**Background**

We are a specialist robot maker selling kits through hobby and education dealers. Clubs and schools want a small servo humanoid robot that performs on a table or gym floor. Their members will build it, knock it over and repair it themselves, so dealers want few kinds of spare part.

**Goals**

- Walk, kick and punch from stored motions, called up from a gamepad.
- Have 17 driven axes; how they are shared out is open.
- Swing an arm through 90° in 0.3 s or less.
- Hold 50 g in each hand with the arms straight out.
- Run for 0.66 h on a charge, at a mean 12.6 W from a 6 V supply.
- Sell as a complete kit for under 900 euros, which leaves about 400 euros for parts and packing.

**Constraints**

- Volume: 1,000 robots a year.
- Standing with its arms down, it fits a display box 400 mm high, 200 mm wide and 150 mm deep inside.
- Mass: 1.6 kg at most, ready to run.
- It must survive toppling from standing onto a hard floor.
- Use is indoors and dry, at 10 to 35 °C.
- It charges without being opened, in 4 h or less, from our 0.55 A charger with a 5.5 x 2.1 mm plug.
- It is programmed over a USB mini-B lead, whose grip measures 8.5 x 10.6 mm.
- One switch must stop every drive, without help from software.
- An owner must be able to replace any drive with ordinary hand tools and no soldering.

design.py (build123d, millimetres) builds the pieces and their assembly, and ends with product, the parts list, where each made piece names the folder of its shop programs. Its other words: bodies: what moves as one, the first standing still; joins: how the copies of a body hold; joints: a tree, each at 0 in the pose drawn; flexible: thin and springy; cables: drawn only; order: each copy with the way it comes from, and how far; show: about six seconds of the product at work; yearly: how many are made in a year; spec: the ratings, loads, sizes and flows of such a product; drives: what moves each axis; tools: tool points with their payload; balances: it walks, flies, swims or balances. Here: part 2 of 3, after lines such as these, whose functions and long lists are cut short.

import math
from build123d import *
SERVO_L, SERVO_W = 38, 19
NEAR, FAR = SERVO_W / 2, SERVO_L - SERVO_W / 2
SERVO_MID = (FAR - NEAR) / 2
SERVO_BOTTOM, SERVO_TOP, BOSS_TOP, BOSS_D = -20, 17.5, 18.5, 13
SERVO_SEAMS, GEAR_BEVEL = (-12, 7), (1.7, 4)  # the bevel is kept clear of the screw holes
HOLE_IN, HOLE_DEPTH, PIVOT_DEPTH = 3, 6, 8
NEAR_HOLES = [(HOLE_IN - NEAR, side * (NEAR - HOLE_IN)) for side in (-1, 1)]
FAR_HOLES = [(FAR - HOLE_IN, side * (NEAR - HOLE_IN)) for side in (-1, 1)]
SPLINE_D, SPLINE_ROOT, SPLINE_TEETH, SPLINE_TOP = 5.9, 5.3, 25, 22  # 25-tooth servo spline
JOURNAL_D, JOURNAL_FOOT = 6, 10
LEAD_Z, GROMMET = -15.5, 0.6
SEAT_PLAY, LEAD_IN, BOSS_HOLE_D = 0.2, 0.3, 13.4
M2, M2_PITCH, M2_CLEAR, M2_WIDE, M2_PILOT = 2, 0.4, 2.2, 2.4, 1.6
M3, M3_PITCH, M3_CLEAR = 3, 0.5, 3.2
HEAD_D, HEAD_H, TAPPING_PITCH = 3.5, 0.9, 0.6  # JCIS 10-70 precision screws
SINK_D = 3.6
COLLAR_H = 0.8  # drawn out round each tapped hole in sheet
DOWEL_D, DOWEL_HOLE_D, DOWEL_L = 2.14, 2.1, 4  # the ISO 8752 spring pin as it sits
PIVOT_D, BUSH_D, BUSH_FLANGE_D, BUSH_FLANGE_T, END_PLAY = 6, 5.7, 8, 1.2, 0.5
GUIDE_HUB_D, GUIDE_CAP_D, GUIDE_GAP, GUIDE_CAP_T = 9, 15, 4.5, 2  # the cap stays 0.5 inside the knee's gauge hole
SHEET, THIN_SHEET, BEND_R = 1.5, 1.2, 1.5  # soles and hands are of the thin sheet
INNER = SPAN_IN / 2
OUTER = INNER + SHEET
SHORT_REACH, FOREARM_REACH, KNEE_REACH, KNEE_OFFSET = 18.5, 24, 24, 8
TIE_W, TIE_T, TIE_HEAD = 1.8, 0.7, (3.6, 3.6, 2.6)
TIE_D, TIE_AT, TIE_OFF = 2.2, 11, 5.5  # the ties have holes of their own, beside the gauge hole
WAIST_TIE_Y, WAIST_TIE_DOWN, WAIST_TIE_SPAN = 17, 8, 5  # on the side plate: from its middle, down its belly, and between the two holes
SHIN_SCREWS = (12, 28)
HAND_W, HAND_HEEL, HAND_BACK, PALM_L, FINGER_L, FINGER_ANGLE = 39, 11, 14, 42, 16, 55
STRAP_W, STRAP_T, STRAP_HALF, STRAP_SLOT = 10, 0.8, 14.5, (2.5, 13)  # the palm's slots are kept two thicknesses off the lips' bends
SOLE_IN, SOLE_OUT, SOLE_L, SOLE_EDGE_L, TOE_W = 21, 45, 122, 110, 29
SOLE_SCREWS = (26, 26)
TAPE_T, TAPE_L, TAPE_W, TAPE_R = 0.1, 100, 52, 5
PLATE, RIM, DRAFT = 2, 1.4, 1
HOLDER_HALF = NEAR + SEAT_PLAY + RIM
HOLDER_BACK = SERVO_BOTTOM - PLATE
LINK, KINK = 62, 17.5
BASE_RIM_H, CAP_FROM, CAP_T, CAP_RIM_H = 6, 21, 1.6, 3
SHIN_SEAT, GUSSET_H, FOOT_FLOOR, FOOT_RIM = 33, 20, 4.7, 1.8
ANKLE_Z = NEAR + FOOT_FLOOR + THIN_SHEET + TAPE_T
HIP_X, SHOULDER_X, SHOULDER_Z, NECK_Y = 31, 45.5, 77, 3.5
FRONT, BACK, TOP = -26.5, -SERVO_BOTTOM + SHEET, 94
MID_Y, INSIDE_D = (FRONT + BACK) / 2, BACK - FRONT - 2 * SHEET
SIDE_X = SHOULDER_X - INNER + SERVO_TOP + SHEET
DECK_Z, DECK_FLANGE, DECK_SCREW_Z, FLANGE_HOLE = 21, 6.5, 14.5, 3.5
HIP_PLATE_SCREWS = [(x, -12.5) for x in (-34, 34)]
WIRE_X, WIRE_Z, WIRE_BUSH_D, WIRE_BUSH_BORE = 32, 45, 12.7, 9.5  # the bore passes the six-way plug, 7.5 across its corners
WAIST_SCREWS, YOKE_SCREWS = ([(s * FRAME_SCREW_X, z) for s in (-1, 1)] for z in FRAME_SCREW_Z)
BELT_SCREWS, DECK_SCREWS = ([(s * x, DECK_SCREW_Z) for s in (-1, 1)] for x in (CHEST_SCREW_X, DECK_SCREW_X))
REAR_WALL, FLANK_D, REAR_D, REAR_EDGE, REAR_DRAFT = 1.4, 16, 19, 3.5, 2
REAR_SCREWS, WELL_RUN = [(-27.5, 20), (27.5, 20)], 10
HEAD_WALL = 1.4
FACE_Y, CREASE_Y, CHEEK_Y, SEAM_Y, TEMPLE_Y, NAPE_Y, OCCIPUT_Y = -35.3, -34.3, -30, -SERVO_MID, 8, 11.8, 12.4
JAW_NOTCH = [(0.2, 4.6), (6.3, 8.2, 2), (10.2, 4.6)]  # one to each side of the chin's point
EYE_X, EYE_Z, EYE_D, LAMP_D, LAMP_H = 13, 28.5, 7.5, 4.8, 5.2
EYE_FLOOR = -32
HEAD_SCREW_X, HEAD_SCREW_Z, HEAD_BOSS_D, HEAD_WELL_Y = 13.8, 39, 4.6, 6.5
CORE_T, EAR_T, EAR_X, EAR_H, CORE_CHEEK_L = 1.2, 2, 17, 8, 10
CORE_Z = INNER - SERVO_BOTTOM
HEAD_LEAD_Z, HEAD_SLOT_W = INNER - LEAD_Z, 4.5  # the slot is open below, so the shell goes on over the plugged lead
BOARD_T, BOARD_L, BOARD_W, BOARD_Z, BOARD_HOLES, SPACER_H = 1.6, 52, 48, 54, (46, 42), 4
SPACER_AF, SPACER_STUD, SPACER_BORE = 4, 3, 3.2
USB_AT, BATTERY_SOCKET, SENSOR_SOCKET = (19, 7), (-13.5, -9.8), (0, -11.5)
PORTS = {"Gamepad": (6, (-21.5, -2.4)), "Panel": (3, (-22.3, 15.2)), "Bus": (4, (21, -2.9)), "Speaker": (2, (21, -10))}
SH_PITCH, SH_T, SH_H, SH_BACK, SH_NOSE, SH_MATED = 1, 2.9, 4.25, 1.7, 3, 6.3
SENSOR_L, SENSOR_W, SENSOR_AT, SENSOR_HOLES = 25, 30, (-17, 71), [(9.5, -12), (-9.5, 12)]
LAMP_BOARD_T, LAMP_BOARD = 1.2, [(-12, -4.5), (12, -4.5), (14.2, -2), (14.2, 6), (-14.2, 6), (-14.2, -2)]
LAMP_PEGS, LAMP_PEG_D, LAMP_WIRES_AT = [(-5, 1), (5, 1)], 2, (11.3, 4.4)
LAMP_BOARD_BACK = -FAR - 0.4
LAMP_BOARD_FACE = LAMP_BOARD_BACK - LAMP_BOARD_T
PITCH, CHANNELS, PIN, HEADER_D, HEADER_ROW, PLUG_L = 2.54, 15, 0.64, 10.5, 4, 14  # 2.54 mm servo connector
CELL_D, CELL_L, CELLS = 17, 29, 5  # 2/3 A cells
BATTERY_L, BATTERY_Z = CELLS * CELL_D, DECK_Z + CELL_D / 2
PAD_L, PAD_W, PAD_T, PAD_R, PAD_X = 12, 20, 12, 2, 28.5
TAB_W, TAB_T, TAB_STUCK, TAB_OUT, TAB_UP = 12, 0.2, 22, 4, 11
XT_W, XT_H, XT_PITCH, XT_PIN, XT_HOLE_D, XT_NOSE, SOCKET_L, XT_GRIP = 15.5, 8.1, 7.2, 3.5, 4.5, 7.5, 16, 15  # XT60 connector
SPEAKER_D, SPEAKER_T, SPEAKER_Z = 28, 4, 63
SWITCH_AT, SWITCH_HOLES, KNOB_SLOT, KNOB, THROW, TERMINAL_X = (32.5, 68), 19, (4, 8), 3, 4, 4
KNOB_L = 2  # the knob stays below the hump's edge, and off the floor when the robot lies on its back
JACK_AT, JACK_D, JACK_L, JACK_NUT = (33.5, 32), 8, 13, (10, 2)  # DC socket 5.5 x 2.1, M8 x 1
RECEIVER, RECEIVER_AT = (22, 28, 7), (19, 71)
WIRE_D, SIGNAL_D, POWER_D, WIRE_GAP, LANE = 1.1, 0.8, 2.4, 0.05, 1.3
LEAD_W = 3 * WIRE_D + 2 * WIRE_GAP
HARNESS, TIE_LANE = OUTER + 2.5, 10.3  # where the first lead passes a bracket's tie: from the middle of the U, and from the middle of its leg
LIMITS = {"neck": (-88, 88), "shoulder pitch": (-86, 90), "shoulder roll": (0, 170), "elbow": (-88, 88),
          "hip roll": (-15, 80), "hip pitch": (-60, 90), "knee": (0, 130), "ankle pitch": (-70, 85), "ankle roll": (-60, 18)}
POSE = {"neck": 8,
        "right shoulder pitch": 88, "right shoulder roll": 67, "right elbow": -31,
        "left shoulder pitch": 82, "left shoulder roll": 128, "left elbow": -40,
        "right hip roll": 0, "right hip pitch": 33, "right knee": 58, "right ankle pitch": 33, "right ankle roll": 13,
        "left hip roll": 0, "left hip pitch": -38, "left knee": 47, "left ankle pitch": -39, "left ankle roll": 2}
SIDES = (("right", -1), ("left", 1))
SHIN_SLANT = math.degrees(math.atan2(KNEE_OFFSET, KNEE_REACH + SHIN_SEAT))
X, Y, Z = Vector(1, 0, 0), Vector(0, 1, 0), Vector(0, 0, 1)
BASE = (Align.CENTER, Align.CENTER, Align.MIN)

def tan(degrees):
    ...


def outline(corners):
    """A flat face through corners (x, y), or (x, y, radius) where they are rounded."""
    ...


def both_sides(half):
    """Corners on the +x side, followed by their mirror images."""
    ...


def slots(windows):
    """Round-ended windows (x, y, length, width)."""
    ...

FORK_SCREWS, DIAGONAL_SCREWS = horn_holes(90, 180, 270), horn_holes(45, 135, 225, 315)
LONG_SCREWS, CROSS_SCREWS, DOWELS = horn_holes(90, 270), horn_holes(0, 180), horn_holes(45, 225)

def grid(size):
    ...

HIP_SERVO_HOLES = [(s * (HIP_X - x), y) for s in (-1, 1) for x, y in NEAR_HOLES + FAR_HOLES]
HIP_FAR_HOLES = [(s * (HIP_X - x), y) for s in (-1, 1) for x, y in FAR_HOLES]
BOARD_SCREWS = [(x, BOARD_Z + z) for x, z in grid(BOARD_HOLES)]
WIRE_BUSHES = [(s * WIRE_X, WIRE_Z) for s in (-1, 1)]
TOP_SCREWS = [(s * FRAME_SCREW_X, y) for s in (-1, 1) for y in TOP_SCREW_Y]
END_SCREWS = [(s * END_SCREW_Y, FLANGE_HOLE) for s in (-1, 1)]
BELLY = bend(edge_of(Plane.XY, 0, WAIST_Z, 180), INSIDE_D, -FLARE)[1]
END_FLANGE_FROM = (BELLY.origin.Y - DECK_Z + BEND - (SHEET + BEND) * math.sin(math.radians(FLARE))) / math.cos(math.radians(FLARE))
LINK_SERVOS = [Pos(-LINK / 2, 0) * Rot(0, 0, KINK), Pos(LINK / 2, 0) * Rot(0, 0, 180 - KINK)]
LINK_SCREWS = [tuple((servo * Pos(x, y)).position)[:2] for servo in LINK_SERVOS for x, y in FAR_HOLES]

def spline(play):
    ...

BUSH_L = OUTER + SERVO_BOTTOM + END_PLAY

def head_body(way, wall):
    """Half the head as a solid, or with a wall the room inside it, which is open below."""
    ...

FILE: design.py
def post(x, y, z, way, d, length, draft=DRAFT / 2 + 0.1):
    """A round boss or pin along the head's depth, which grows from its end at y."""
    return Solid.make_cone(d / 2, d / 2 + length * tan(draft), length, Plane((x, y, z), X, Y * way))


def head_front_room():
    bosses = [post(s * HEAD_SCREW_X, SEAM_Y - EAR_T, HEAD_SCREW_Z, -1, HEAD_BOSS_D, 30) for s in (-1, 1)]
    seats = [post(s * EYE_X, LAMP_BOARD_FACE - 0.3, EYE_Z, -1, EYE_D + 0.5, 7) for s in (-1, 1)]
    pegs = [post(x, y, EYE_Z + z, -1, d, 8) for x, z in LAMP_PEGS for y, d in ((LAMP_BOARD_BACK - 0.1, LAMP_PEG_D - 0.2), (LAMP_BOARD_FACE, LAMP_PEG_D + 1))]
    pilots = [post(s * HEAD_SCREW_X, SEAM_Y - EAR_T - 9, HEAD_SCREW_Z, 1, M2_PILOT - 0.1, 10) for s in (-1, 1)]
    bores = [post(s * EYE_X, EYE_FLOOR, EYE_Z, 1, LAMP_D + 0.2, 6) for s in (-1, 1)]
    return head_body(-1, HEAD_WALL).cut(*bosses, *seats, *pegs).fuse(*pilots, *bores)


def eye_sockets():
    return [Solid.make_cone(LAMP_D / 2 + 0.1, EYE_D / 2 + 0.5, 4, Plane((s * EYE_X, EYE_FLOOR, EYE_Z), X, -Y)) for s in (-1, 1)]


def make_head_front():
    with BuildPart() as part:
        add(head_body(-1, 0))
        add(head_front_room(), mode=Mode.SUBTRACT)
        add(eye_sockets(), mode=Mode.SUBTRACT)
        with BuildSketch(Plane.XZ.offset(-CHEEK_Y - 1)):
            for s in (-1, 1):
                add(outline([(s * x, *rest) for x, *rest in JAW_NOTCH]))
        extrude(amount=CHEEK_Y - FACE_Y + 2, mode=Mode.SUBTRACT)
    return part.part


def head_rear_room():
    bosses = [post(s * HEAD_SCREW_X, y, HEAD_SCREW_Z, 1, d, 30) for s in (-1, 1) for y, d in ((SEAM_Y + EAR_T, HEAD_BOSS_D), (HEAD_WELL_Y - SHEET, HEAD_D + 2.9))]
    bores = [post(s * HEAD_SCREW_X, HEAD_WELL_Y, HEAD_SCREW_Z, -1, M2_CLEAR, HEAD_WELL_Y - SEAM_Y, 0.5) for s in (-1, 1)]
    return head_body(1, HEAD_WALL).cut(*bosses).fuse(*bores)


def head_rear_openings():
    wells = [post(s * HEAD_SCREW_X, HEAD_WELL_Y, HEAD_SCREW_Z, 1, HEAD_D + 0.7, 10) for s in (-1, 1)]
    slot = Plane((0, TEMPLE_Y, 0), -X, Y) * slots([(0, 0, HEAD_SLOT_W, 2 * HEAD_LEAD_Z + HEAD_SLOT_W + 1)])
    return wells + [Solid.extrude(slot.face(), Y * 10)]


def make_head_rear():
    with BuildPart() as part:
        add(head_body(1, 0))
        add(head_rear_room(), mode=Mode.SUBTRACT)
        add(head_rear_openings(), mode=Mode.SUBTRACT)
    return part.part


def make_head_core():
    """Half a saddle on the neck servo's bottom at z = 0; the shells' screws pass through its ears. Two go back to back."""
    side = NEAR + SEAT_PLAY
    with BuildPart() as part:
        with BuildSketch():
            add(outline(both_sides([(HOLDER_HALF, -SERVO_L / 2, 2), (HOLDER_HALF, -EAR_T), (EAR_X, -EAR_T), (EAR_X, 0)])))
        extrude(amount=CORE_T)
        with Locations(*[(y, SERVO_MID - x, CORE_T) for x, y in FAR_HOLES]):
            Hole(M2_CLEAR / 2)
        for s in (-1, 1):
            with BuildSketch():
                add(outline([(s * x, y) for x, y in ((side, -CORE_CHEEK_L), (HOLDER_HALF, -CORE_CHEEK_L), (HOLDER_HALF, -EAR_T), (EAR_X, -EAR_T), (EAR_X, 1), (side, 1))]))
            extrude(amount=-EAR_H, taper=DRAFT / 2 + 0.1)
        split(bisect_by=Plane.XZ, keep=Keep.TOP)
        with Locations(Plane((0, 0, HEAD_SCREW_Z - CORE_Z), X, Y)), GridLocations(2 * HEAD_SCREW_X, 0, 2, 1):
            Hole(M2_CLEAR / 2, EAR_T + 0.5)
    return part.part


# ---------------------------------------------------------------- boards and pads


def bare_board(shape, holes, d, thickness=BOARD_T):
    with BuildPart() as part:
        with BuildSketch():
            add(shape)
            with Locations(*holes):
                Circle(d / 2, mode=Mode.SUBTRACT)
        extrude(amount=thickness)
    return part.part


def board_corners(length, width):
    return both_sides([(length / 2, -width / 2, 1), (length / 2, width / 2, 1)])


def make_control_board():
    with BuildPart() as part:
        add(bare_board(outline(board_corners(BOARD_L, BOARD_W)), grid(BOARD_HOLES), M2_CLEAR))
        with Locations(BATTERY_SOCKET), GridLocations(XT_PITCH, 0, 2, 1):
            Hole(XT_HOLE_D / 2)
    return part.part


def make_sensor_board():
    return bare_board(outline(board_corners(SENSOR_L, SENSOR_W)), SENSOR_HOLES, M2_CLEAR)


def make_led_board():
    return bare_board(outline(LAMP_BOARD), LAMP_PEGS, LAMP_PEG_D, LAMP_BOARD_T)


def make_battery_pad():
    with BuildPart() as part:
        with BuildSketch():
            RectangleRounded(PAD_L, PAD_W, PAD_R)
        extrude(amount=PAD_T)
    return part.part


# ---------------------------------------------------------------- bought parts


def make_servo_case():
    with BuildPart() as part:
        with BuildSketch(Plane.XY.offset(SERVO_BOTTOM)):
            with Locations((SERVO_MID, 0)):
                RectangleRounded(SERVO_L, SERVO_W, 1.2)
        extrude(amount=SERVO_TOP - SERVO_BOTTOM)
        chamfer(part.faces().sort_by(Axis.Z)[-1].edges(), 0.8)
        chamfer(part.faces().sort_by(Axis.Z)[0].edges(), LEAD_IN)
        with BuildSketch(Plane.XZ):
            add(outline([(-NEAR, SERVO_TOP), (GEAR_BEVEL[0] - NEAR, SERVO_TOP), (-NEAR, SERVO_TOP - GEAR_BEVEL[1])]))
        extrude(amount=SERVO_W, both=True, mode=Mode.SUBTRACT)
        for z in SERVO_SEAMS:
            with BuildSketch(Plane.XY.offset(z)):
                with Locations((SERVO_MID, 0)):
                    Rectangle(SERVO_L + 1, SERVO_W + 1)
                    RectangleRounded(SERVO_L - 0.4, SERVO_W - 0.4, 1, mode=Mode.SUBTRACT)
            extrude(amount=0.4, mode=Mode.SUBTRACT)
        with Locations((0, 0, SERVO_TOP)):
            Cylinder(BOSS_D / 2, BOSS_TOP - SERVO_TOP, align=BASE)
        with Locations((CAP_FROM - 5, 0, SERVO_TOP)):
            Box(8, 15, 0.3, mode=Mode.SUBTRACT)
        with Locations((-NEAR, 0, LEAD_Z)):
            Box(2 * GROMMET, 3, 5)
        with Locations((0, 0, BOSS_TOP)):
            Hole(JOURNAL_D / 2 + 0.025, BOSS_TOP - JOURNAL_FOOT)
        for z in (SERVO_BOTTOM, SERVO_TOP - HOLE_DEPTH):
            with Locations(*[(x, y, z) for x, y in NEAR_HOLES + FAR_HOLES]):
                Cylinder(M2 / 2, HOLE_DEPTH, align=BASE, mode=Mode.SUBTRACT)
        with Locations((0, 0, SERVO_BOTTOM)):
            Cylinder(M3 / 2, PIVOT_DEPTH, align=BASE, mode=Mode.SUBTRACT)
    return part.part


def make_servo_output():
    with BuildPart() as part:
        with Locations((0, 0, JOURNAL_FOOT)):
            Cylinder(JOURNAL_D / 2, BOSS_TOP - JOURNAL_FOOT, align=BASE)
        extrude(Plane.XY.offset(BOSS_TOP) * spline(0), SPLINE_TOP - BOSS_TOP, dir=Z)
        with Locations((0, 0, SPLINE_TOP)):
            Hole(M3 / 2, PIVOT_DEPTH)
    return part.part


def screw(d, length, head, recess):
    """A cross-head screw; head is its half section above the shank."""
    top = max(corner[1] for corner in head)
    with BuildPart() as part:
        with BuildSketch(Plane.XZ):
            add(outline([(0, -length), (d * 0.38, -length), (d / 2, d * 0.12 - length), *head, (0, top)]))
        revolve(axis=Axis.Z)
        with BuildSketch(Plane.XY.offset(top)):
            Rectangle(recess, recess / 4)
            Rectangle(recess / 4, recess)
        extrude(amount=-recess * 0.35, mode=Mode.SUBTRACT)
    return part.part


def make_m2_screw(length):
    return screw(M2, length, [(M2 / 2, 0), (HEAD_D / 2, 0), (HEAD_D / 2, HEAD_H - 0.4), (HEAD_D / 2 - 0.5, HEAD_H)], 2)


def make_countersunk_screw(length):
    return screw(M2, length, [(M2 / 2, (M2 - SINK_D) / 2), (HEAD_D / 2, (HEAD_D - SINK_D) / 2)], 2)


def make_frame_screw():
    return screw(M2, 4, [(M2 / 2, 0), (2, 0), (2, 0.7), (1.2, 1.6)], 2)  # ISO 7045


def make_m3_screw(length):
    return screw(M3, length, [(M3 / 2, 0), (2.8, 0), (2.8, 1.1), (1.6, 2.4)], 3)  # ISO 7045


def make_spacer():
    """A hexagon standoff on z = 0, with a stud below and a thread above."""
    with BuildPart() as part:
        with BuildSketch():
            RegularPolygon(SPACER_AF / 2, 6, major_radius=False)
        extrude(amount=SPACER_H)
        Cylinder(M2 / 2, SPACER_STUD, align=(Align.CENTER, Align.CENTER, Align.MAX))
        with Locations((0, 0, SPACER_H)):
            Hole(M2 / 2, SPACER_BORE)
    return part.part


def make_spring_pin():
    with BuildPart() as part:
        Cylinder(DOWEL_D / 2, DOWEL_L)
        chamfer(part.edges().filter_by(GeomType.CIRCLE), 0.25)
        Cylinder(DOWEL_D / 2 - 0.4, DOWEL_L, mode=Mode.SUBTRACT)
        Box(DOWEL_D, 0.15, DOWEL_L, align=(Align.MIN, Align.CENTER, Align.CENTER), mode=Mode.SUBTRACT)
    return part.part


def make_wire_bush():
    """Pushed into a plate until its head seats on z = 0 and its two barbs snap out behind."""
    bore, shank, catch, barb_w, slit = WIRE_BUSH_BORE / 2, WIRE_BUSH_D / 2 - 0.1, -SHEET - 0.1, 2.4, 0.8
    with BuildPart() as part:
        with BuildSketch(Plane.XZ):
            add(outline([(bore, catch - 1.2), (shank - 0.3, catch - 1.2), (shank + 0.5, catch - 0.2), (shank + 0.5, catch), (shank, catch),
                         (shank, 0), (shank + 0.9, 0), (shank + 0.9, 0.8), (bore, 0.8, 0.6)]))
        revolve(axis=Axis.Z)
        with BuildSketch(Plane.XY.offset(-SHEET)):
            with GridLocations(barb_w + WIRE_BUSH_D, 0, 2, 1):
                Rectangle(WIRE_BUSH_D, 2 * WIRE_BUSH_D)
        extrude(amount=-SHEET, mode=Mode.SUBTRACT)
        with BuildSketch(), GridLocations(barb_w + slit, 0, 2, 1):
            Rectangle(slit, 2 * WIRE_BUSH_D)
        extrude(amount=-SHEET, mode=Mode.SUBTRACT)
    return part.part


def channel_x(k):
    return (k - (CHANNELS - 1) / 2) * PITCH


CONTACT_Z = [PITCH * (k + 0.5) for k in range(3)]


def make_servo_header():
    """Fifteen right-angle outputs of three pins, under a keyed roof. It stands on the board with its mouth at the edge, y = 0."""
    # The square pins are drawn round, and their solder tails and the lamps' legs are left out
    with BuildPart() as part:
        Box(CHANNELS * PITCH, HEADER_D, 3 * PITCH + 0.9, align=(Align.CENTER, Align.MAX, Align.MIN))
        with Locations((0, 0, 3 * PITCH + 0.1)):
            Box(CHANNELS * PITCH, 6, 0.8, align=(Align.CENTER, Align.MIN, Align.MIN))
        with Locations(*[(channel_x(k), 3, 3 * PITCH + 0.5) for k in range(CHANNELS)]):
            Box(1, 6, 0.8, mode=Mode.SUBTRACT)
        with BuildSketch(Plane.XZ):
            with Locations(*[(channel_x(k), z) for k in range(CHANNELS) for z in CONTACT_Z]):
                Circle(PIN / 2)
        extrude(amount=-6)
    return part.part


def make_servo_plug():
    with BuildPart() as part:
        with BuildSketch(Plane.XZ):
            with Locations((0, 1.5 * PITCH)):
                Rectangle(PITCH - 0.1, 3 * PITCH - 0.1)
            with Locations((0, 3 * PITCH)):
                Rectangle(0.8, 1.4)
        extrude(amount=-PLUG_L)
        with BuildSketch(Plane.XZ):
            with Locations(*[(0, z) for z in CONTACT_Z]):
                Circle(PIN / 2 - 0.01)
        extrude(amount=-7, mode=Mode.SUBTRACT)
    return part.part


def make_led():
    with BuildPart() as part:
        with BuildSketch(Plane.XZ):
            add(outline([(0, 0), (LAMP_D / 2, 0), (LAMP_D / 2, LAMP_H, 2.2), (0, LAMP_H)]))
        revolve(axis=Axis.Z)
    return part.part


def make_battery():
    with BuildPart() as part:
        with BuildSketch(Plane.XZ):
            SlotOverall(BATTERY_L, CELL_D)
        extrude(amount=CELL_L / 2, both=True)
        fillet(part.edges().filter_by(Plane.XZ), 1)
    return part.part


def xt60_section(width, height):
    """Two corners are cut off, so that the plug goes in one way only."""
    cut = height / 4
    return outline([(-width / 2, -height / 2), (width / 2 - cut, -height / 2), (width / 2, cut - height / 2), (width / 2, height / 2 - cut), (width / 2 - cut, height / 2), (-width / 2, height / 2)])


def make_battery_socket():
    """Its mouth is z = 0, and its back stands on the board. Its solder tails are left out"""
    with BuildPart() as part:
        extrude(xt60_section(XT_W, XT_H), SOCKET_L, dir=-Z)
        extrude(xt60_section(XT_W - 1.6, XT_H - 1.6), XT_NOSE + 0.5, dir=-Z, mode=Mode.SUBTRACT)
        with BuildSketch(Plane.XY.offset(-1)), GridLocations(XT_PITCH, 0, 2, 1):
            Circle(XT_PIN / 2)
        extrude(amount=-XT_NOSE)
    return part.part


def make_battery_plug():
    with BuildPart() as part:
        extrude(xt60_section(XT_W, XT_H), XT_GRIP, dir=Z)
        extrude(xt60_section(XT_W - 1.8, XT_H - 1.8), XT_NOSE, dir=-Z)
        with BuildSketch(), GridLocations(XT_PITCH, 0, 2, 1):
            Circle(XT_PIN / 2 - 0.01)
        extrude(amount=-XT_NOSE, mode=Mode.SUBTRACT)
    return part.part


def make_pull_tab():
    """Stuck on the pack's top at z = 0, behind y = 0; its free end stands up inside the chest shell."""
    with BuildPart() as part:
        with BuildSketch(Plane.YZ):
            add(outline([(TAB_STUCK, 0), (-TAB_OUT, 0, 2 + TAB_T), (-TAB_OUT, TAB_UP), (TAB_T - TAB_OUT, TAB_UP), (TAB_T - TAB_OUT, TAB_T, 2), (TAB_STUCK, TAB_T)]))
        extrude(amount=TAB_W / 2, both=True)
    return part.part


def sh_nose(ways, play):
    """The plug's nose, with two keys at one side."""
    half, thick = ways * SH_PITCH / 2 + 0.5 + play, 0.8 + play
    return outline(both_sides([(half - 0.4, -thick), (half - 0.4, 0), (half, 0), (half, thick)]))


def make_sh_socket(ways):
    """Stands on z = 0 with its mouth up. Its contacts are left out"""
    with BuildPart() as part:
        Box(ways * SH_PITCH + 2, SH_T, SH_H, align=BASE)
        extrude(Plane.XY.offset(SH_H) * sh_nose(ways, 0), SH_NOSE, dir=-Z, mode=Mode.SUBTRACT)
    return part.part


def make_sh_plug(ways):
    with BuildPart() as part:
        with Locations((0, 0, SH_H)):
            Box(ways * SH_PITCH + 3, SH_T - 0.1, SH_MATED - SH_H, align=BASE)
        extrude(Plane.XY.offset(SH_H) * sh_nose(ways, 0.01), SH_NOSE - 0.1, dir=-Z)
    return part.part


def make_charge_socket():
    """Its flange lies on the panel at z = 0."""
    with BuildPart() as part:
        with BuildSketch(Plane.XZ):
            add(outline([(0, -9), (3.25, -9), (3.25, -8), (JACK_D / 2, -8), (JACK_D / 2, 0), (5, 0), (5, 2, 0.5), (2.9, 2), (2.9, -7), (1, -7), (1, 0.5), (0, 0.5)]))
        revolve(axis=Axis.Z)
        with Locations((0, 0, -9)), GridLocations(0, 5, 1, 2):
            Box(2, 0.5, JACK_L - 9, align=(Align.CENTER, Align.CENTER, Align.MAX))
    return part.part


def make_socket_nut():
    with BuildPart() as part:
        with BuildSketch():
            RegularPolygon(JACK_NUT[0] / 2, 6, major_radius=False, rotation=30)
            Circle(JACK_D / 2, mode=Mode.SUBTRACT)
        extrude(amount=JACK_NUT[1])
    return part.part


def make_speaker():
    with BuildPart() as part:
        with BuildSketch(Plane.XZ):
            add(outline([(0, 0), (SPEAKER_D / 2 - 3, 0), (SPEAKER_D / 2, SPEAKER_T - 2), (SPEAKER_D / 2, SPEAKER_T), (SPEAKER_D / 2 - 1.5, SPEAKER_T), (4, SPEAKER_T - 1.5), (0, SPEAKER_T - 0.7)]))
        revolve(axis=Axis.Z)
    return part.part


def make_switch():
    """A slide switch under the panel at z = 0."""
    with BuildPart() as part:
        Box(SWITCH_HOLES + 4, 7, 2, align=(Align.CENTER, Align.CENTER, Align.MAX))
        Box(14, 7, 7, align=(Align.CENTER, Align.CENTER, Align.MAX))
        Box(KNOB + THROW, KNOB + 0.1, 2 * KNOB, mode=Mode.SUBTRACT)
        with Locations((-TERMINAL_X, 0, -8.5), (TERMINAL_X, 0, -8.5)):
            Box(2, 0.6, 3)
        with GridLocations(SWITCH_HOLES, 0, 2, 1):
            Hole(M2 / 2)
    return part.part


def make_switch_knob():
    with BuildPart() as part:
        with Locations((0, 0, -KNOB)):
            Box(KNOB, KNOB, KNOB + KNOB_L, align=BASE)
    return part.part


def make_cable_tie(leads):
    """Passes through a bracket's tie hole on the Z axis, and is drawn tight round so many leads beside the leg's edge, at +y. The leg's inner face is z = 0."""
    reach, deep = TIE_LANE - TIE_OFF + (leads - 0.5) * LANE, HARNESS - INNER + LEAD_W / 2 + WIRE_GAP
    with BuildPart() as part:
        with BuildSketch(Plane.YZ):
            for grow, mode in ((TIE_T, Mode.ADD), (0, Mode.SUBTRACT)):
                add(outline([(TIE_T / 2 - grow, grow, 0.1 + grow), (reach + grow, grow, 1 + grow), (reach + grow, -deep - grow, 0.6 + grow),
                             (TIE_LANE - TIE_OFF - LANE - grow / 2, -deep - grow, 0.6 + grow), (TIE_T / 2 - grow, -SHEET - 0.4 - grow / 2, 0.4 + grow)]), mode=mode)
        extrude(amount=TIE_W / 2, both=True)
        with Locations((0, reach - TIE_HEAD[1] / 2, -deep)):
            Box(*TIE_HEAD, align=(Align.CENTER, Align.CENTER, Align.MAX))
    return part.part


def make_waist_tie():
    """Passes through two holes in a side plate, whose outer face is z = 0, and clamps both arm leads flat on it. Its head lies behind the plate."""
    half = (WAIST_TIE_SPAN - TIE_T) / 2
    with BuildPart() as part:
        with BuildSketch(Plane.YZ):
            for grow, mode in ((TIE_T, Mode.ADD), (0, Mode.SUBTRACT)):
                add(outline(both_sides([(half + grow, SHEET + grow, 0.2 + grow), (half + grow, -2 * LANE - grow, 1 + grow)])), mode=mode)
        extrude(amount=TIE_W / 2, both=True)
        with Locations((0, 0, SHEET)):
            Box(*TIE_HEAD, align=BASE)
    return part.part


def make_hand_strap():
    """Passes through the palm's two slots, and lies closed on the empty palm; its lapped ends are drawn as one layer. The back of the hand is z = 0, and +z points to the palm's face."""
    with BuildPart() as part:
        with BuildSketch(Plane.XZ):
            for grow, mode in ((STRAP_T, Mode.ADD), (0, Mode.SUBTRACT)):
                add(outline(both_sides([(STRAP_HALF + grow, -grow, 0.2 + grow / 2), (STRAP_HALF + grow, THIN_SHEET + grow, 0.2 + grow / 2)])), mode=mode)
        extrude(amount=STRAP_W / 2, both=True)
    return part.part


def make_receiver():
    with BuildPart() as part:
        Box(*RECEIVER, align=BASE)
        fillet(part.edges().filter_by(Axis.Z), 2)
    return part.part


# ---------------------------------------------------------------- skeleton


def frame(origin, x, z):
    return Plane(origin, x, z).location


def stance(pose):
    """Where each link lies, from the torso outward, with the right sole flat on the floor."""
    at = {"torso": Location(), "head": Pos(0, NECK_Y, TOP) * Rot(0, 0, pose["neck"])}
    for side, s in SIDES:
        angle = {axis: pose[f"{side} {axis}"] for axis in LIMITS if axis != "neck"}
        chains = [[("shoulder", Pos(s * SHOULDER_X, MID_Y, SHOULDER_Z) * Rot(-angle["shoulder pitch"], 0, 0)),
                   ("upper arm", Pos(s * SHORT_REACH, 0, 0) * Rot(0, -s * angle["shoulder roll"], 0)),
                   ("forearm", Pos(0, 0, -LINK) * Rot(0, -s * angle["elbow"], 0))],
                  [("hip", Pos(s * HIP_X, 0, 0) * Rot(0, -s * angle["hip roll"], 0)),
                   ("thigh", Pos(0, 0, -2 * SHORT_REACH) * Rot(-angle["hip pitch"], 0, 0)),
                   ("shin", Pos(0, 0, -LINK) * Rot(angle["knee"] + SHIN_SLANT, 0, 0)),
                   ("ankle", Pos(0, -KNEE_OFFSET, -KNEE_REACH - SHIN_SEAT) * Rot(-angle["ankle pitch"] - SHIN_SLANT, 0, 0)),
                   ("foot", Pos(0, 0, -2 * SHORT_REACH) * Rot(0, -s * angle["ankle roll"], 0))]]
        for chain in chains:
            place = Location()
            for link, move in chain:
                at[f"{side} {link}"] = place = place * move
    floor = Pos(0, 0, ANKLE_Z) * at["right foot"].inverse()
    return {link: floor * place for link, place in at.items()}

LINKS = stance(POSE)
SWITCH_PLACE = frame((SWITCH_AT[0], BACK + FLANK_D - REAR_WALL, SWITCH_AT[1]), Z, Y)
LINKS["switch knob"] = LINKS["torso"] * SWITCH_PLACE * Pos(THROW / 2, 0, 0)
FLIP = Rot(180, 0, 0)
PLACES, BODIES, JOINS, SERVOS, TIES = {}, {link: [] for link in LINKS}, [], {}, {}


def put(piece, link, place):
    """Sets one more copy of a piece on a link, and gives its name."""
    PLACES.setdefault(piece, []).append(LINKS[link] * place)
    BODIES[link].append(f"{piece}-{len(PLACES[piece])}")
    return BODIES[link][-1]


def way(link, place, direction):
    return (LINKS[link] * place * Pos(direction)).position - (LINKS[link] * place).position


def step(copies, link, place, direction, travel=30):
    return {"put": copies, "from": way(link, place, direction), "travel": travel}


def fit(piece, link, place, direction=Z, travel=30):
    return step([put(piece, link, place)], link, place, direction, travel)


def screws(piece, link, face, spots, travel=12):
    """Screws driven into a face, against its normal."""
    return step([put(piece, link, face * Pos(*spot)) for spot in spots], link, face, Z, travel)


def group(name, steps):
    steps[0] = {"put": steps[0]["put"]}
    return {"group": name, "steps": steps}


def servo(axis, link, place, driven, horn_place, direction=Z, travel=45):
    """A servo whose case is on one link and whose output turns the other."""
    SERVOS[axis] = {"link": link, "place": place, "copies": [put("Servo case", link, place), put("Servo output", driven, horn_place)]}
    return step(SERVOS[axis]["copies"], link, place, direction, travel)


def horn(link, place):
    """The servo is first driven to the angle at which its axis is gauged, counted from the middle of the range at 1.5 ms. The horn then goes on the tooth that brings
    any two opposite holes in line with the case: each three teeth shift the holes by 1.8 degrees. The gauge pin sets the rest, 0.9 at most, as an offset in the controller."""
    return [fit("Horn", link, place, travel=10), screws("Screw M3x8", link, place * Pos(0, 0, INNER), [(0, 0)])]


def fork(link, place, axis, bush="Pivot bush"):
    """Fastens a bracket that has been slid over its servo: three screws into the horn, and the bush from the other side."""
    bottom = SERVOS[axis]["place"] * Pos(0, 0, SERVO_BOTTOM) * FLIP
    return [screws("Tapping screw 2x5.5", link, place * Pos(0, 0, OUTER), FORK_SCREWS),
            fit(bush, SERVOS[axis]["link"], bottom, travel=10),
            screws("Screw M3x14", SERVOS[axis]["link"], bottom * Pos(0, 0, BUSH_L + BUSH_FLANGE_T), [(0, 0)], 18)]


def web_inside(place, reach, offset=0):
    return place * frame((SHEET - reach, offset, 0), Y, X)


def double_link(link, place, ends):
    """A thigh or upper arm: two servos between base and cap. ends: (axis, the other link, the horn's place on it)."""
    steps = [fit("Link base", link, place)]
    for axis, other, horn_place in ends:
        pivot = (LINKS[other] * horn_place).position
        seat = min((place * at for at in LINK_SERVOS), key=lambda at: ((LINKS[link] * at).position - pivot).length)
        steps.append(servo(axis, link, seat, other, horn_place, travel=10))
    steps += [screws("Screw M2x6", link, place * Pos(0, 0, HOLDER_BACK) * FLIP, [(x, -y) for x, y in LINK_SCREWS]),
              fit("Link cap", link, place, travel=10), screws("Countersunk screw M2x6", link, place * Pos(0, 0, SERVO_TOP + CAP_T), LINK_SCREWS)]
    return group(link, steps + [one for _, other, horn_place in ends for one in horn(other, horn_place)])


def joined(one, other, how):
    JOINS.extend([copy, other, how] for copy in one["put"])
    return one


def crossed_brackets(link, upper, lower, upper_piece):
    """Two short brackets web to web, clocked by two spring pins, with two screws from each side."""
    first, second = fit(upper_piece, link, upper), fit("Short bracket", link, lower, X, 10)
    pins = screws("Spring pin", link, web_inside(upper, SHORT_REACH) * Pos(0, 0, -SHEET) * FLIP, DOWELS, 8)
    for one in (first, second):
        joined(pins, one["put"][0], "press")
    return group(link, [first, pins, second, *[screws("Screw M2x4", link, web_inside(place, SHORT_REACH), LONG_SCREWS, 8) for place in (upper, lower)]])


def arm(side, s):
    shoulder, upper, fore = (f"{side} {link}" for link in ("shoulder", "upper arm", "forearm"))
    roll, elbow = frame((s * SHORT_REACH, 0, 0), X * s, -Y), frame((0, 0, 0), Z, -Y)
    heel = Pos(0, 0, -FOREARM_REACH)
    hand = group(fore, [fit("Forearm bracket", fore, elbow), fit(f"{side.title()} hand", fore, heel, -Z, 10),
                        fit("Horn", fore, heel * Pos(0, 0, -THIN_SHEET - INNER), -Z, 8),
                        screws("Tapping screw 2x7", fore, web_inside(elbow, FOREARM_REACH), DIAGONAL_SCREWS)])
    link = double_link(upper, frame((0, 0, -LINK / 2), -Z * s, -Y), [(f"{side} shoulder roll", shoulder, roll), (f"{side} elbow", fore, elbow)])
    built = {"group": f"{side} arm", "steps": [link, {"put": [f"@{upper}"]}, hand, step([f"@{fore}"], fore, elbow, -X, 20), *fork(fore, elbow, f"{side} elbow")]}
    holder = fit("Short bracket", shoulder, roll, X, 10)
    TIES[shoulder] = ("Shoulder tie", roll, -Z, holder["put"][0])
    return [fit("Shoulder ring", shoulder, frame((s * (SIDE_X - SHOULDER_X), 0, 0), Z, X * s), travel=10),
            holder, screws("Tapping screw 2x5.5", shoulder, web_inside(roll, SHORT_REACH), DIAGONAL_SCREWS),
            built, step([f"@{side} arm"], shoulder, roll, X, 25), *fork(shoulder, roll, f"{side} shoulder roll")]


def hip_roll_place():
    return frame((0, 0, 0), Z, -Y)


def leg(side, s):
    hip, thigh, shin, ankle, foot = (f"{side} {link}" for link in ("hip", "thigh", "shin", "ankle", "foot"))
    hip_roll, hip_pitch = hip_roll_place(), frame((0, 0, -2 * SHORT_REACH), -Z, -X * s)
    knee, ankle_pitch, ankle_roll = frame((0, 0, 0), Z, -X * s), frame((0, 0, 0), Z, -X * s), frame((0, 0, -2 * SHORT_REACH), -Z, -Y)
    foot_servo, tray = frame((0, 0, 0), X * s, -Y), frame((s * SERVO_MID, 0, 0), X, -Y)
    sole = frame((0, 0, TAPE_T - ANKLE_Z), X * s, Z)
    shin_servo = frame((0, -KNEE_OFFSET, -KNEE_REACH - SHIN_SEAT), Z, -X * s)
    bottom_screws = lambda link, place: screws("Screw M2x6", link, place * Pos(0, 0, HOLDER_BACK) * FLIP, NEAR_HOLES + FAR_HOLES)
    steps = [{"put": [put("Foot holder", foot, tray)]}, servo(f"{side} ankle roll", foot, foot_servo, ankle, ankle_roll), bottom_screws(foot, foot_servo),
             *horn(ankle, ankle_roll), fit("Sole", foot, sole, -Z, 20),
             screws("Countersunk screw 2x5.5", foot, sole * Pos(SERVO_MID, 0, 0) * FLIP, grid(SOLE_SCREWS)),
             fit("Sole tape", foot, sole * Pos((SOLE_OUT - SOLE_IN) / 2, 0, -TAPE_T), -Z, 5)]
    JOINS.append([steps[-1]["put"][0], steps[-3]["put"][0], "glue"])
    steps += [crossed_brackets(ankle, ankle_pitch, ankle_roll, "Short bracket"), step([f"@{ankle}"], ankle, ankle_roll, -X, 20), *fork(ankle, ankle_roll, f"{side} ankle roll")]
    steps += [group(shin, [fit("Shin holder", shin, shin_servo), servo(f"{side} ankle pitch", shin, shin_servo, ankle, ankle_pitch), bottom_screws(shin, shin_servo),
                           *horn(ankle, ankle_pitch), fit(f"{side.title()} knee bracket", shin, knee, X, 10),
                           screws("Tapping screw 2x5.5", shin, web_inside(knee, KNEE_REACH, -s * KNEE_OFFSET), grid(SHIN_SCREWS))]),
              step([f"@{shin}"], ankle, ankle_pitch, X, 20), *fork(ankle, ankle_pitch, f"{side} ankle pitch")]
    steps += [double_link(thigh, frame((0, 0, -LINK / 2), -Z * s, -X * s), [(f"{side} hip pitch", hip, hip_pitch), (f"{side} knee", shin, knee)]),
              step([f"@{thigh}"], shin, knee, X, 20), *fork(shin, knee, f"{side} knee", "Cable guide")]
    steps += [crossed_brackets(hip, hip_roll, hip_pitch, "Hip bracket"), step([f"@{hip}"], hip, hip_pitch, -X, 20), *fork(hip, hip_pitch, f"{side} hip pitch")]
    TIES[hip] = ("Cable tie", hip_pitch, Y, f"Short bracket-{len(PLACES['Short bracket'])}")
    return [{"group": f"{side} leg", "steps": steps}, step([f"@{side} leg"], hip, hip_roll, -X, 20), *fork(hip, hip_roll, f"{side} hip roll")]


FRONT_FACE, BACK_FACE = frame((0, FRONT, 0), X, -Y), frame((0, BACK, 0), -X, Y)
BACK_INSIDE, FRONT_INSIDE = frame((0, BACK - SHEET, 0), X, -Y), frame((0, FRONT + SHEET, 0), -X, Y)
SENSOR_PLACE = FRONT_INSIDE * Pos(-SENSOR_AT[0], SENSOR_AT[1], COLLAR_H + SPACER_H)
BOARD_PLACE = BACK_FACE * Pos(0, BOARD_Z, SPACER_H)
SOCKET_PLACE = BOARD_PLACE * Pos(*BATTERY_SOCKET, -SOCKET_L) * FLIP
PORT_PLACES = {port: BOARD_PLACE * Pos(*at, BOARD_T) * Rot(0, 0, 90) for port, (_, at) in PORTS.items()}
SENSOR_PORT = SENSOR_PLACE * Pos(SENSOR_SOCKET[0], SENSOR_SOCKET[1] + SH_BACK, BOARD_T + SH_T / 2) * Rot(90, 0, 0)
JACK_PLACE = frame((JACK_AT[0], BACK + FLANK_D, JACK_AT[1]), -X, Y)
HEADER_PLACES = {end: BOARD_PLACE * Rot(0, 0, turn) * Pos(0, BOARD_W / 2, BOARD_T) for end, turn in (("upper", 0), ("lower", 180))}
SIDE_PLATES = {s: frame((s * SIDE_X, MID_Y, 0), -Y * s, -X * s) for _, s in SIDES}
WAIST_TIES = {s: plate * BELLY.location * Pos(s * WAIST_TIE_Y, WAIST_TIE_DOWN) for s, plate in SIDE_PLATES.items()}
NECK_SERVO, NECK_HORN = frame((0, 0, INNER), -Y, -Z), frame((0, NECK_Y, TOP + INNER), -Y, -Z)
LAMP_BOARD_PLACE = frame((0, LAMP_BOARD_BACK, EYE_Z), X, -Y)
BATTERY_AT = Vector(0, FRONT + CELL_L / 2, BATTERY_Z)
# The output that each servo is plugged into: header, and place along it from the robot's right
OUTPUTS = {"neck": ("upper", 7), "right shoulder pitch": ("upper", 5), "left shoulder pitch": ("upper", 9), "eyes": ("upper", 11)}
for side, s in SIDES:
    for k, axis in enumerate(("hip pitch", "knee", "ankle pitch", "ankle roll", "hip roll"), 1):
        OUTPUTS[f"{side} {axis}"] = ("lower", 7 + s * k)
    for k, axis in enumerate(("shoulder roll", "elbow"), 5):
        OUTPUTS[f"{side} {axis}"] = ("upper", 7 + s * k)


def plug_place(axis):
    end, k = OUTPUTS[axis]
    return HEADER_PLACES[end] * Pos(channel_x(k) * (-1 if end == "upper" else 1), 0, 0)


def torso_frame():
    """The back plate sets the hip and shoulder axes. The deck comes with the hip plate, which the hip servos' bosses locate, and is screwed where it then lies."""
    t, hip_face = "torso", frame((0, -SERVO_TOP - SHEET, 0), X, -Y)
    steps = [{"put": [put("Back plate", t, frame((0, BACK, 0), X, -Y))]}, joined(screws("Wire bush", t, BACK_INSIDE, WIRE_BUSHES), "Back plate-1", "snap")]
    steps += [servo(f"{side} hip roll", t, frame((s * HIP_X, 0, 0), -X * s, -Y), f"{side} hip", hip_roll_place(), Z, 10) for side, s in SIDES]
    steps += [screws("Screw M2x6", t, BACK_FACE, HIP_SERVO_HOLES),
              group("deck", [fit("Deck", t, Pos(0, 0, DECK_Z)), fit("Hip plate", t, hip_face * Rot(0, 180, 0), -Y, 15), screws("Countersunk screw M2x4", t, Pos(0, 0, DECK_Z), HIP_PLATE_SCREWS)]),
              step(["@deck"], t, hip_face, Z, 50), screws("Screw M2x6", t, hip_face, HIP_FAR_HOLES), screws("Frame screw", t, BACK_FACE, DECK_SCREWS),
              *[one for side, _ in SIDES for one in horn(f"{side} hip", hip_roll_place())]]
    for side, s in SIDES:
        place, horn_place = frame((s * (SHOULDER_X - INNER), MID_Y, SHOULDER_Z), -Z, X * s), frame((-s * INNER, 0, 0), -Z, X * s)
        plate = SIDE_PLATES[s]
        seat = plate * BELLY.location * Pos(0, END_FLANGE_FROM) * Rot(0, 180, 0)
        steps += [group(f"{side} side", [fit("Side plate", t, plate),
                                         servo(f"{side} shoulder pitch", t, place, f"{side} shoulder", horn_place, -Z, 20),
                                         screws("Countersunk screw M2x6", t, place * Pos(0, 0, SERVO_TOP + SHEET), NEAR_HOLES),
                                         screws("Screw M2x6", t, place * Pos(0, 0, SERVO_TOP + SHEET), FAR_HOLES), *horn(f"{side} shoulder", horn_place)]),
                  step([f"@{side} side"], t, BACK_INSIDE, Z, 55), screws("Frame screw", t, BACK_FACE, [(x, z) for x, z in WAIST_SCREWS if x * s < 0]), screws("Frame screw", t, seat, END_SCREWS)]
    top = Pos(0, 0, TOP)
    return steps + [group("top", [servo("neck", "head", NECK_SERVO, t, NECK_HORN), *horn(t, NECK_HORN), fit("Top plate", t, top * FLIP, Z, 10),
                                  screws("Tapping screw 2x5.5", t, NECK_HORN * Pos(0, 0, OUTER), DIAGONAL_SCREWS)]),
                    step(["@top"], t, top, Z, 20), screws("Frame screw", t, top, TOP_SCREWS)]


def electrics():
    t = "torso"
    sockets = [("Servo header", place) for place in HEADER_PLACES.values()] + [(f"{port} socket", place) for port, place in PORT_PLACES.items()] + [("Battery socket", SOCKET_PLACE)]
    board = group("controller", [fit("Control board", t, BOARD_PLACE), *[joined(fit(piece, t, place, travel=10), "Control board-1", "solder") for piece, place in sockets]])
    steps = [screws("Spacer", t, BACK_FACE, BOARD_SCREWS), board, step(["@controller"], t, BOARD_PLACE, Z, 20), screws("Screw M2x4", t, BOARD_PLACE * Pos(0, 0, BOARD_T), grid(BOARD_HOLES))]
    for number, end in enumerate(HEADER_PLACES, 1):
        steps += [joined(fit("Servo plug", t, plug_place(axis), Y, 8), f"Servo header-{number}", "press") for axis in OUTPUTS if OUTPUTS[axis][0] == end]
    return steps


def head():
    h = "head"
    steps = []
    for turn in (0, 180):
        core = Pos(0, SEAM_Y, CORE_Z) * Rot(0, 0, turn)
        steps += [fit("Head core", h, core, travel=15), screws("Screw M2x6", h, core * Pos(0, 0, CORE_T), [(y, SERVO_MID - x) for x, y in FAR_HOLES])]
    lamps = group("eyes", [fit("LED board", h, LAMP_BOARD_PLACE), joined(screws("LED", h, LAMP_BOARD_PLACE * Pos(0, 0, LAMP_BOARD_T), [(-EYE_X, 0), (EYE_X, 0)]), "LED board-1", "solder")])
    face = {"group": "face", "steps": [{"put": [put("Head front", h, Location())]}, lamps, step(["@eyes"], h, Location(), Y, 30)]}
    return steps + [face, step(["@face"], h, Location(), -Y, 30), fit("Head rear", h, Location(), Y, 30),
                    screws("Tapping screw 2x25", h, frame((0, HEAD_WELL_Y, HEAD_SCREW_Z), X, Y), [(-HEAD_SCREW_X, 0), (HEAD_SCREW_X, 0)], 35)]


def cable_ties():
    """Each limb's leads are tied to the idler leg of its shoulder or hip pitch bracket, and each arm's to the side plate as well, so that no pull reaches gate or plugs."""
    tie = lambda piece, link, place, holder: joined({"put": [put(piece, link, place)], "in_place": "tied"}, holder, "tie")
    steps = []
    for link, (piece, place, toward, holder) in TIES.items():
        turn = 0 if ((place * Pos(Y)).position - place.position).dot(toward) > 0 else 180
        steps.append(tie(piece, link, place * Pos(-TIE_AT, 0, -INNER) * Rot(0, 0, turn) * Pos(0, TIE_OFF), holder))
    return steps + [tie("Waist tie", "torso", place, f"Side plate-{number}") for number, place in enumerate(WAIST_TIES.values(), 1)]


def hand_straps():
    """With the elbow straight no palm faces up, so a strap binds what the hand holds."""
    steps = []
    for side, s in SIDES:
        place = frame((s * HAND_BACK, 0, -FOREARM_REACH - PALM_L / 2), Y, -X * s)
        steps.append(joined({"put": [put("Hand strap", f"{side} forearm", place)], "in_place": "tied"}, f"{side.title()} hand-1", "tie"))
    return steps


def battery_and_covers():
    """The pack is charged where it lies, through the socket in the rear shell; the chest shell comes off only to renew it. The shells' screws take 0.03 N m."""
    t = "torso"
    front = group("front", [fit("Front plate", t, frame((0, FRONT, 0), -X, Y)), screws("Spacer", t, SENSOR_PLACE * Pos(0, 0, -SPACER_H), SENSOR_HOLES),
                            group("sensor", [fit("Sensor board", t, SENSOR_PLACE), joined(fit("Sensor socket", t, SENSOR_PORT, Y, 10), "Sensor board-1", "solder")]),
                            step(["@sensor"], t, SENSOR_PLACE, Z, 10), screws("Screw M2x4", t, SENSOR_PLACE * Pos(0, 0, BOARD_T), SENSOR_HOLES),
                            joined(fit("Bus plug", t, SENSOR_PORT, travel=8), "Sensor socket-1", "press"),
                            joined(fit("Receiver", t, FRONT_INSIDE * Pos(-RECEIVER_AT[0], RECEIVER_AT[1]), travel=10), "Front plate-1", "glue"),
                            joined(fit("Speaker", t, FRONT_FACE * Pos(0, SPEAKER_Z), travel=10), "Front plate-1", "glue")])
    rear = group("rear", [fit("Rear shell", t, BACK_FACE), fit("Charge socket", t, JACK_PLACE, travel=15), fit("Socket nut", t, JACK_PLACE * Pos(0, 0, -REAR_WALL) * FLIP, travel=15),
                          step([put("Switch", t, SWITCH_PLACE), put("Switch knob", "switch knob", Location())], t, SWITCH_PLACE, -Z, 20),
                          screws("Screw M2x4", t, SWITCH_PLACE * Pos(0, 0, REAR_WALL), [(s * SWITCH_HOLES / 2, 0) for s in (-1, 1)])])
    pack = group("pack", [fit("Battery", t, Pos(BATTERY_AT)), joined(fit("Pull tab", t, Pos(0, FRONT, DECK_Z + CELL_D), travel=10), "Battery-1", "glue"),
                          joined(screws("Battery pad", t, Pos(0, FRONT + CELL_L - PAD_W / 2, DECK_Z + CELL_D), [(-PAD_X, 0), (PAD_X, 0)]), "Battery-1", "glue")])
    return [*[joined(fit("Battery pad", t, Pos(s * PAD_X, BACK - SHEET - PAD_W / 2, DECK_Z), -Y, 50), "Deck-1", "glue") for s in (-1, 1)],
            front, step(["@front"], t, FRONT_FACE, Z, 15), screws("Frame screw", t, FRONT_FACE, WAIST_SCREWS),
            *[joined(fit(f"{port} plug", t, place, travel=8), f"{port} socket-1", "press") for port, place in PORT_PLACES.items()],
            rear, step(["@rear"], t, BACK_FACE, Z, 20),
            screws("Screw M2x4", t, BACK_FACE * Pos(0, 0, SHEET), REAR_SCREWS, 25), screws("Screw M2x6", t, BACK_FACE * Pos(0, 0, SHEET), YOKE_SCREWS, 25),
            joined(fit("Battery plug", t, SOCKET_PLACE, travel=45), "Battery socket-1", "press"), pack, step(["@pack"], t, FRONT_FACE, Z, 35),
            fit("Chest shell", t, FRONT_FACE, travel=10),
            screws("Screw M2x4", t, FRONT_FACE * Pos(0, 0, SHEET), BELT_SCREWS), screws("Screw M2x6", t, FRONT_FACE * Pos(0, 0, SHEET), YOKE_SCREWS)]


ORDER = torso_frame()
for side, s in SIDES:
    ORDER += arm(side, s)
for side, s in SIDES:
    ORDER += leg(side, s)
ORDER += electrics() + cable_ties() + head() + battery_and_covers() + hand_straps()

# Each axis: the link it is on, the link it moves, and its direction on the robot's left side
AXES = {"shoulder pitch": ("torso", "shoulder", -X), "shoulder roll": ("shoulder", "upper arm", -Y), "elbow": ("upper arm", "forearm", -Y),
        "hip roll": ("torso", "hip", -Y), "hip pitch": ("hip", "thigh", -X), "knee": ("thigh", "shin", X), "ankle pitch": ("shin", "ankle", -X), "ankle roll": ("ankle", "foot", -Y)}


def hinge(name, axis, on, moves, direction):
    return {"name": name, "type": "hinge", "on": on, "moves": moves, "at": LINKS[moves].position, "axis": way(moves, Location(), direction),
            "range": [limit - POSE[name] for limit in LIMITS[axis]]}


JOINTS = [hinge("neck", "neck", "torso", "head", Z)]
for side, s in SIDES:
    for axis, (on, moves, direction) in AXES.items():
        JOINTS.append(hinge(f"{side} {axis}", axis, on if on == "torso" else f"{side} {on}", f"{side} {moves}", Vector(direction.X, s * direction.Y, 0)))
JOINTS.append({"name": "power switch", "type": "slide", "on": "torso", "moves": "switch knob", "at": LINKS["switch knob"].position, "axis": way("torso", Location(), Z),
               "range": [-THROW, 0], "holds_by": ["Switch-1", "Switch knob-1"]})

# Servo rail: the pack's 6 V, 2.1 A mean and 25.5 A with all 17 servos stalled (1.5 A each), runs in thin-wall 14 AWG wire to the XT60 (30 A) on the control board,
# and through two MOSFETs (1.3 milliohm together) to the 3 A outputs. Each servo has its own driver and potentiometer, and a 26 AWG lead of ground, supply and pulse;
# a spare output gives the LED board 20 mA (two wires).
# Stop: the slide switch (1 A) in the rear shell carries only the MOSFETs' gate signal, logic and sound, 0.32 A at full volume and 0.5 A in peaks; open, it cuts every drive
# without the processor. Nothing bridges the MOSFETs or the switch, so the pack then gives only their leakage, some microamperes.
# Overload: the processor reads the current from a 1 milliohm shunt behind the MOSFETs, and turns them off when servos stay blocked; the pack's resettable fuse stands behind that.
# Logic rail: from the pack ahead of the MOSFETs, through a 0.75 A resettable fuse, the switch, a diode, a reservoir and a low-dropout regulator that holds down to 3.8 V
# at the pack: 3.3 V, 0.15 A, to the processor, the sensor board (four wires, I2C) and the gamepad receiver (six wires, SPI).
# Sound: from the switch, a 0.5 A regulator in SOT-223 gives the amplifier 5 V. Input resistors hold its gain to 2, so the converter's whole swing puts 3.4 V peak
# and 0.7 W on the 8 ohm speaker (two wires): 0.17 A from the rail, 0.33 A in peaks. On a charged pack of 7 V the regulator loses 0.34 W and runs 25 K warm.
# USB: a two-line TVS array beside the socket leads a static discharge on the data lines to ground, ahead of the series resistors and the processor.
# Charging: 0.55 A for 3 hours from a NiMH charger, through the socket in the rear shell and the same fuse (three wires with the switch). There are no brakes or fans.
# The leads are drawn with the slack that the joints need; what is left of their 400 mm is folded up under the rear shell, and left out
LEAD_COLOURS = ("#18181a plastic", "#b02a30 plastic", "#7a2a2c plastic")
PLUG_Y = BACK + SPACER_H + BOARD_T + CONTACT_Z[1]
LOWER_PLUGS, UPPER_PLUGS = (BOARD_Z + end * (BOARD_W / 2 + PLUG_L) for end in (-1, 1))


def wires(route, start, end, colours=LEAD_COLOURS, d=WIRE_D):
    """Wires side by side, in a smooth curve through stations (link, point, the way across the wires); start and end are their directions there."""
    points = [(LINKS[link] * Pos(point)).position for link, point, _ in route]
    ways = [way(route[0][0], Location(), start),
            *[(b - a).normalized() * (c - b).length + (c - b).normalized() * (b - a).length for a, b, c in zip(points, points[1:], points[2:])],
            way(route[-1][0], Location(), end)]
    stations = []
    for (link, _, across), point, along in zip(route, points, ways):
        along, across = along.normalized(), way(link, Location(), across)
        across = (across - along * across.dot(along)).normalized()
        stations.append((link, point, along, across))
    middle = (len(colours) - 1) / 2
    return [{"d": d, "finish": colour, "through": [[link, point + across * (k - middle) * (d + WIRE_GAP), along] for link, point, along, across in stations]} for k, colour in enumerate(colours)]


def on(link, s, across, *points):
    """Stations on a link, given for the left side."""
    return [(link, Vector(s * x, y, z), Vector(s * across.X, across.Y, across.Z)) for x, y, z in points]


def from_servo(axis, points, across=-Z):
    link, place = SERVOS[axis]["link"], SERVOS[axis]["place"]
    return [(link, (place * Pos(*point)).position, (place * Pos(across)).position - place.position) for point in points]


def grommet(axis):
    return from_servo(axis, [(-NEAR - GROMMET, 0, LEAD_Z)])


def round_the_case(axis, toward):
    """From the grommet round the servo's corner, along the side that faces toward, and out past the bracket's sweep."""
    place = SERVOS[axis]["place"]
    side = math.copysign(1, ((place * Pos(Y)).position - place.position).dot(toward))
    path = [(-12.9, 1.2, LEAD_Z), (-14.1, 4, LEAD_Z), (-12.9, 8, LEAD_Z), (-9.6, 10.9, LEAD_Z), (-3, 12, LEAD_Z), (10, 12, LEAD_Z - 1), (20, 12.2, -20), (27, 12.2, -25)]
    return grommet(axis) + from_servo(axis, [(x, side * y, z) for x, y, z in path])


def into_plug(axis):
    """The last stretch of a lead; at the lower header it bends up from the side, under the leads of the outer plugs."""
    end, k = OUTPUTS[axis]
    x, s = abs(channel_x(k)), math.copysign(1, channel_x(k))
    if end == "upper":
        return on("torso", s, Y, (x, PLUG_Y, UPPER_PLUGS + 3), (x, PLUG_Y, UPPER_PLUGS))
    z = LOWER_PLUGS - 7 - LANE * (CHANNELS // 2 - x / PITCH)
    return on("torso", s, Y, (x + 6, PLUG_Y, z), (x + 1.8, PLUG_Y, z + 1.8), (x, PLUG_Y, z + 6), (x, PLUG_Y, LOWER_PLUGS))


def servo_lead(axis, route):
    place, last = SERVOS[axis]["place"], into_plug(axis)
    if route[-1][2].dot(last[0][2]) < 0:
        last = [(link, point, -across) for link, point, across in last]
    return wires(route + last, (place * Pos(-X)).position - place.position, Z if OUTPUTS[axis][0] == "lower" else -Z)


def leg_leads(side, s):
    hip, thigh, shin, ankle, foot = (f"{side} {link}" for link in ("hip", "thigh", "shin", "ankle", "foot"))
    slack = {"right": [(0, -5, -44), (0.5, -1, -28), (7, -1, -14), (16, 1, -2)], "left": [(0, -12, -44), (1.5, -17, -28), (2.5, -16, -13), (3, -4, -6)]}[side]

    def over_hip(lane, first=0):
        k = lane * LANE
        return (on(thigh, s, X, *[(HARNESS + off, y + k, z - k) for off, y, z in slack[first:]])
                + on(hip, s, X, (HARNESS + 1.5, TIE_LANE + k, TIE_AT - 2 * SHORT_REACH - 6), (HARNESS, TIE_LANE + k, TIE_AT - 2 * SHORT_REACH))
                + on(hip, s, X + Y, (HARNESS - 3, 20 + k, -14 - k)) + on(hip, s, Y, (8, 32, -10 - k), (-6, 31.5, -8 - k)))

    def over_knee(lane):
        k = lane * LANE
        hub = GUIDE_HUB_D / 2 + WIRE_D / 2 + 0.3 + k
        return (on(shin, s, X, (HARNESS, -7 - k, -20), (HARNESS, -6.6 - k, -9), (HARNESS, -hub - 0.2, -1))
                + on(thigh, s, X, (HARNESS, -0.87 * hub, -hub / 2 - LINK), (HARNESS, -hub - 0.3, 2 - LINK)))

    routes = {"hip pitch": round_the_case(f"{side} hip pitch", Y)[:-1] + on(thigh, s, X, (24.5, 7, -29), (HARNESS + 1, 12, -29), (HARNESS + 4.5, 11.5, -21)) + over_hip(3, 3),
              "knee": round_the_case(f"{side} knee", -Y) + on(thigh, s, X, (HARNESS + 2, -13, -27)) + over_hip(2, 2),
              "ankle pitch": round_the_case(f"{side} ankle pitch", Y) + over_knee(0) + over_hip(1),
              "ankle roll": grommet(f"{side} ankle roll") + on(foot, s, Y - X, (-14.8, 17.5, -1.5)) + on(foot, s, -X, (-16.5, 23, -4.5), (-14, 29, -4.5)) + on(foot, s, Y, (-6, 33, -1), (8, 31, 8))
              + on(ankle, s, X + Y, (26, 24, -20)) + on(ankle, s, X, (HARNESS + 4, 15, -3)) + on(shin, s, X, (HARNESS + 3, 2, -42)) + over_knee(1) + over_hip(0),
              "hip roll": grommet(f"{side} hip roll") + on("torso", s, Y, (43.9, 15.5, 1.2), (45.1, 15.8, 4)) + on("torso", s, Y - Z, (44.5, 18, 9.5)) + on("torso", s, -Z, (43, 24, 12))
              + on("torso", s, Y - Z, (38, 29, 8)) + on("torso", s, Y, (29, PLUG_Y, LOWER_PLUGS - 7 - 2 * LANE))}
    return [wire for axis, route in routes.items() for wire in servo_lead(f"{side} {axis}", route)]


def arm_leads(side, s):
    """Between shoulder tie and waist tie both leads hang in a free loop of 85 mm. The ties lie 15 to 65 apart, farthest with the arm right back,
    where the leads take 72 with their bends. Behind the upper arm they are long enough to go round the roll pivot as the arm is raised."""
    shoulder, upper, tie = f"{side} shoulder", f"{side} upper arm", WAIST_TIES[s]
    sag = {"right": 8, "left": 0}[side]

    def to_torso(lane):
        k = lane * LANE
        x, z = SHORT_REACH - TIE_AT, -TIE_LANE - k
        return (on(upper, s, Y, (-0.5 - k, OUTER + 1 + sag / 3, -20.5 - k), (-7 - k, HARNESS + sag, -11))
                + on(shoulder, s, Y, (x + 3, HARNESS + 0.1, z), (x, HARNESS - 0.1, z)) + on(shoulder, s, Y + X, (x - 4.6, HARNESS + 1.8, z)) + on(shoulder, s, X, (x - 6.3, HARNESS + 7.5, z - 0.5))
                + on("torso", s, X, (49, -14.5 - k, 28), (52.5, -10.5 - k, 20 - k), (56, -2.5, 17.5 - k), (58, 4 + k, 23 - k), (57, 5 + k, 31)) + on("torso", s, X + Z, (54, 5.3 + k, 36.5))
                + on("torso", s, Z, (48.5, 6.3 + k, 39.3), (44.5 + k, 9.5 + k / 2, 40)) + [("torso", (tie * Pos(0, 0, -LANE / 2 - k)).position, tie.position - (tie * Pos(Y)).position)]
                + on("torso", s, Z, (44.1 + k, 19, 40.3)) + on("torso", s, Z + X / 3, (43.2 + k / 2, 23.3 + k, 42.2))
                + on("torso", s, X, (40, 24.2 + k, 48), (38, 23.2 + k, 58), (34.5, 22.6 + k, 69), (28.5, 22.6 + k, 79), (26.5, 22.8 + k, 88))
                + on("torso", s, Y + X, (26.5, 24 + k, 98)) + on("torso", s, Y + X / 2, (22.5, 27.5, 106 - 2 * k)) + on("torso", s, Y, (15 + 1.5 * k, PLUG_Y - 0.5, 103 - 2 * k)))

    routes = {"shoulder roll": round_the_case(f"{side} shoulder roll", X * s) + on(upper, s, Y, (15.5, OUTER + 2, -27.5), (7, OUTER + 0.5, -27)) + to_torso(0),
              "elbow": round_the_case(f"{side} elbow", X * s) + on(upper, s, Y, (15, OUTER + 1.5, -32), (6, OUTER + 0.5, -28.5)) + to_torso(1),
              "shoulder pitch": grommet(f"{side} shoulder pitch") + on("torso", s, -X, (6.5, -1.3, 90), (6.5, 1.7, 91.2), (6.5, 4, 91.1), (6.5, 11, 90.7), (6.3, 16.5, 93), (6, 18.3, 99.5)) + on("torso", s, Z - X, (5.5, 23.8, 105)) + on("torso", s, Y - X, (5.1, 29.3, 101))}
    return [wire for axis, route in routes.items() for wire in servo_lead(f"{side} {axis}", route)]


def head_leads():
    """Both hang in loops that let the head turn through its whole range."""
    neck = (grommet("neck") + on("head", 1, Z, (0, 15, HEAD_LEAD_Z)) + on("head", 1, Z + Y, (4, 20.5, 35)) + on("torso", 1, Y, (5, 27, 121.5), (-1, 32, 118), (-10, 32, 118.5), (-15, 31, 113), (-10, 32, 107.5), (-2.5, 30.5, 104)))
    eyes = (on("head", 1, X, (LAMP_WIRES_AT[0], LAMP_BOARD_BACK, EYE_Z + LAMP_WIRES_AT[1])) + on("head", 1, Z + X, (11, -20, 30)) + on("head", 1, Z + Y, (10.6, -7, 20)) + on("head", 1, Y, (11.1, -2, 8))
            + on("head", 1, Z, (11.6, 3, 2.5)) + on("torso", 1, Z - Y, (14, 16, TOP + 2.8)) + on("torso", 1, -Y, (19.5, 23, TOP + 8), (17.5, 25, TOP + 15.5), (11, 28.5, TOP + 11.5)))
    # The eyes' two cores take the plug's ground and plus contacts; its pulse contact stays empty.
    plug = [(link, point - Y * PITCH / 2, -across) for link, point, across in into_plug("eyes")]
    return servo_lead("neck", neck) + wires(eyes + plug, Y, -Z, LEAD_COLOURS[1::-1], 0.9)
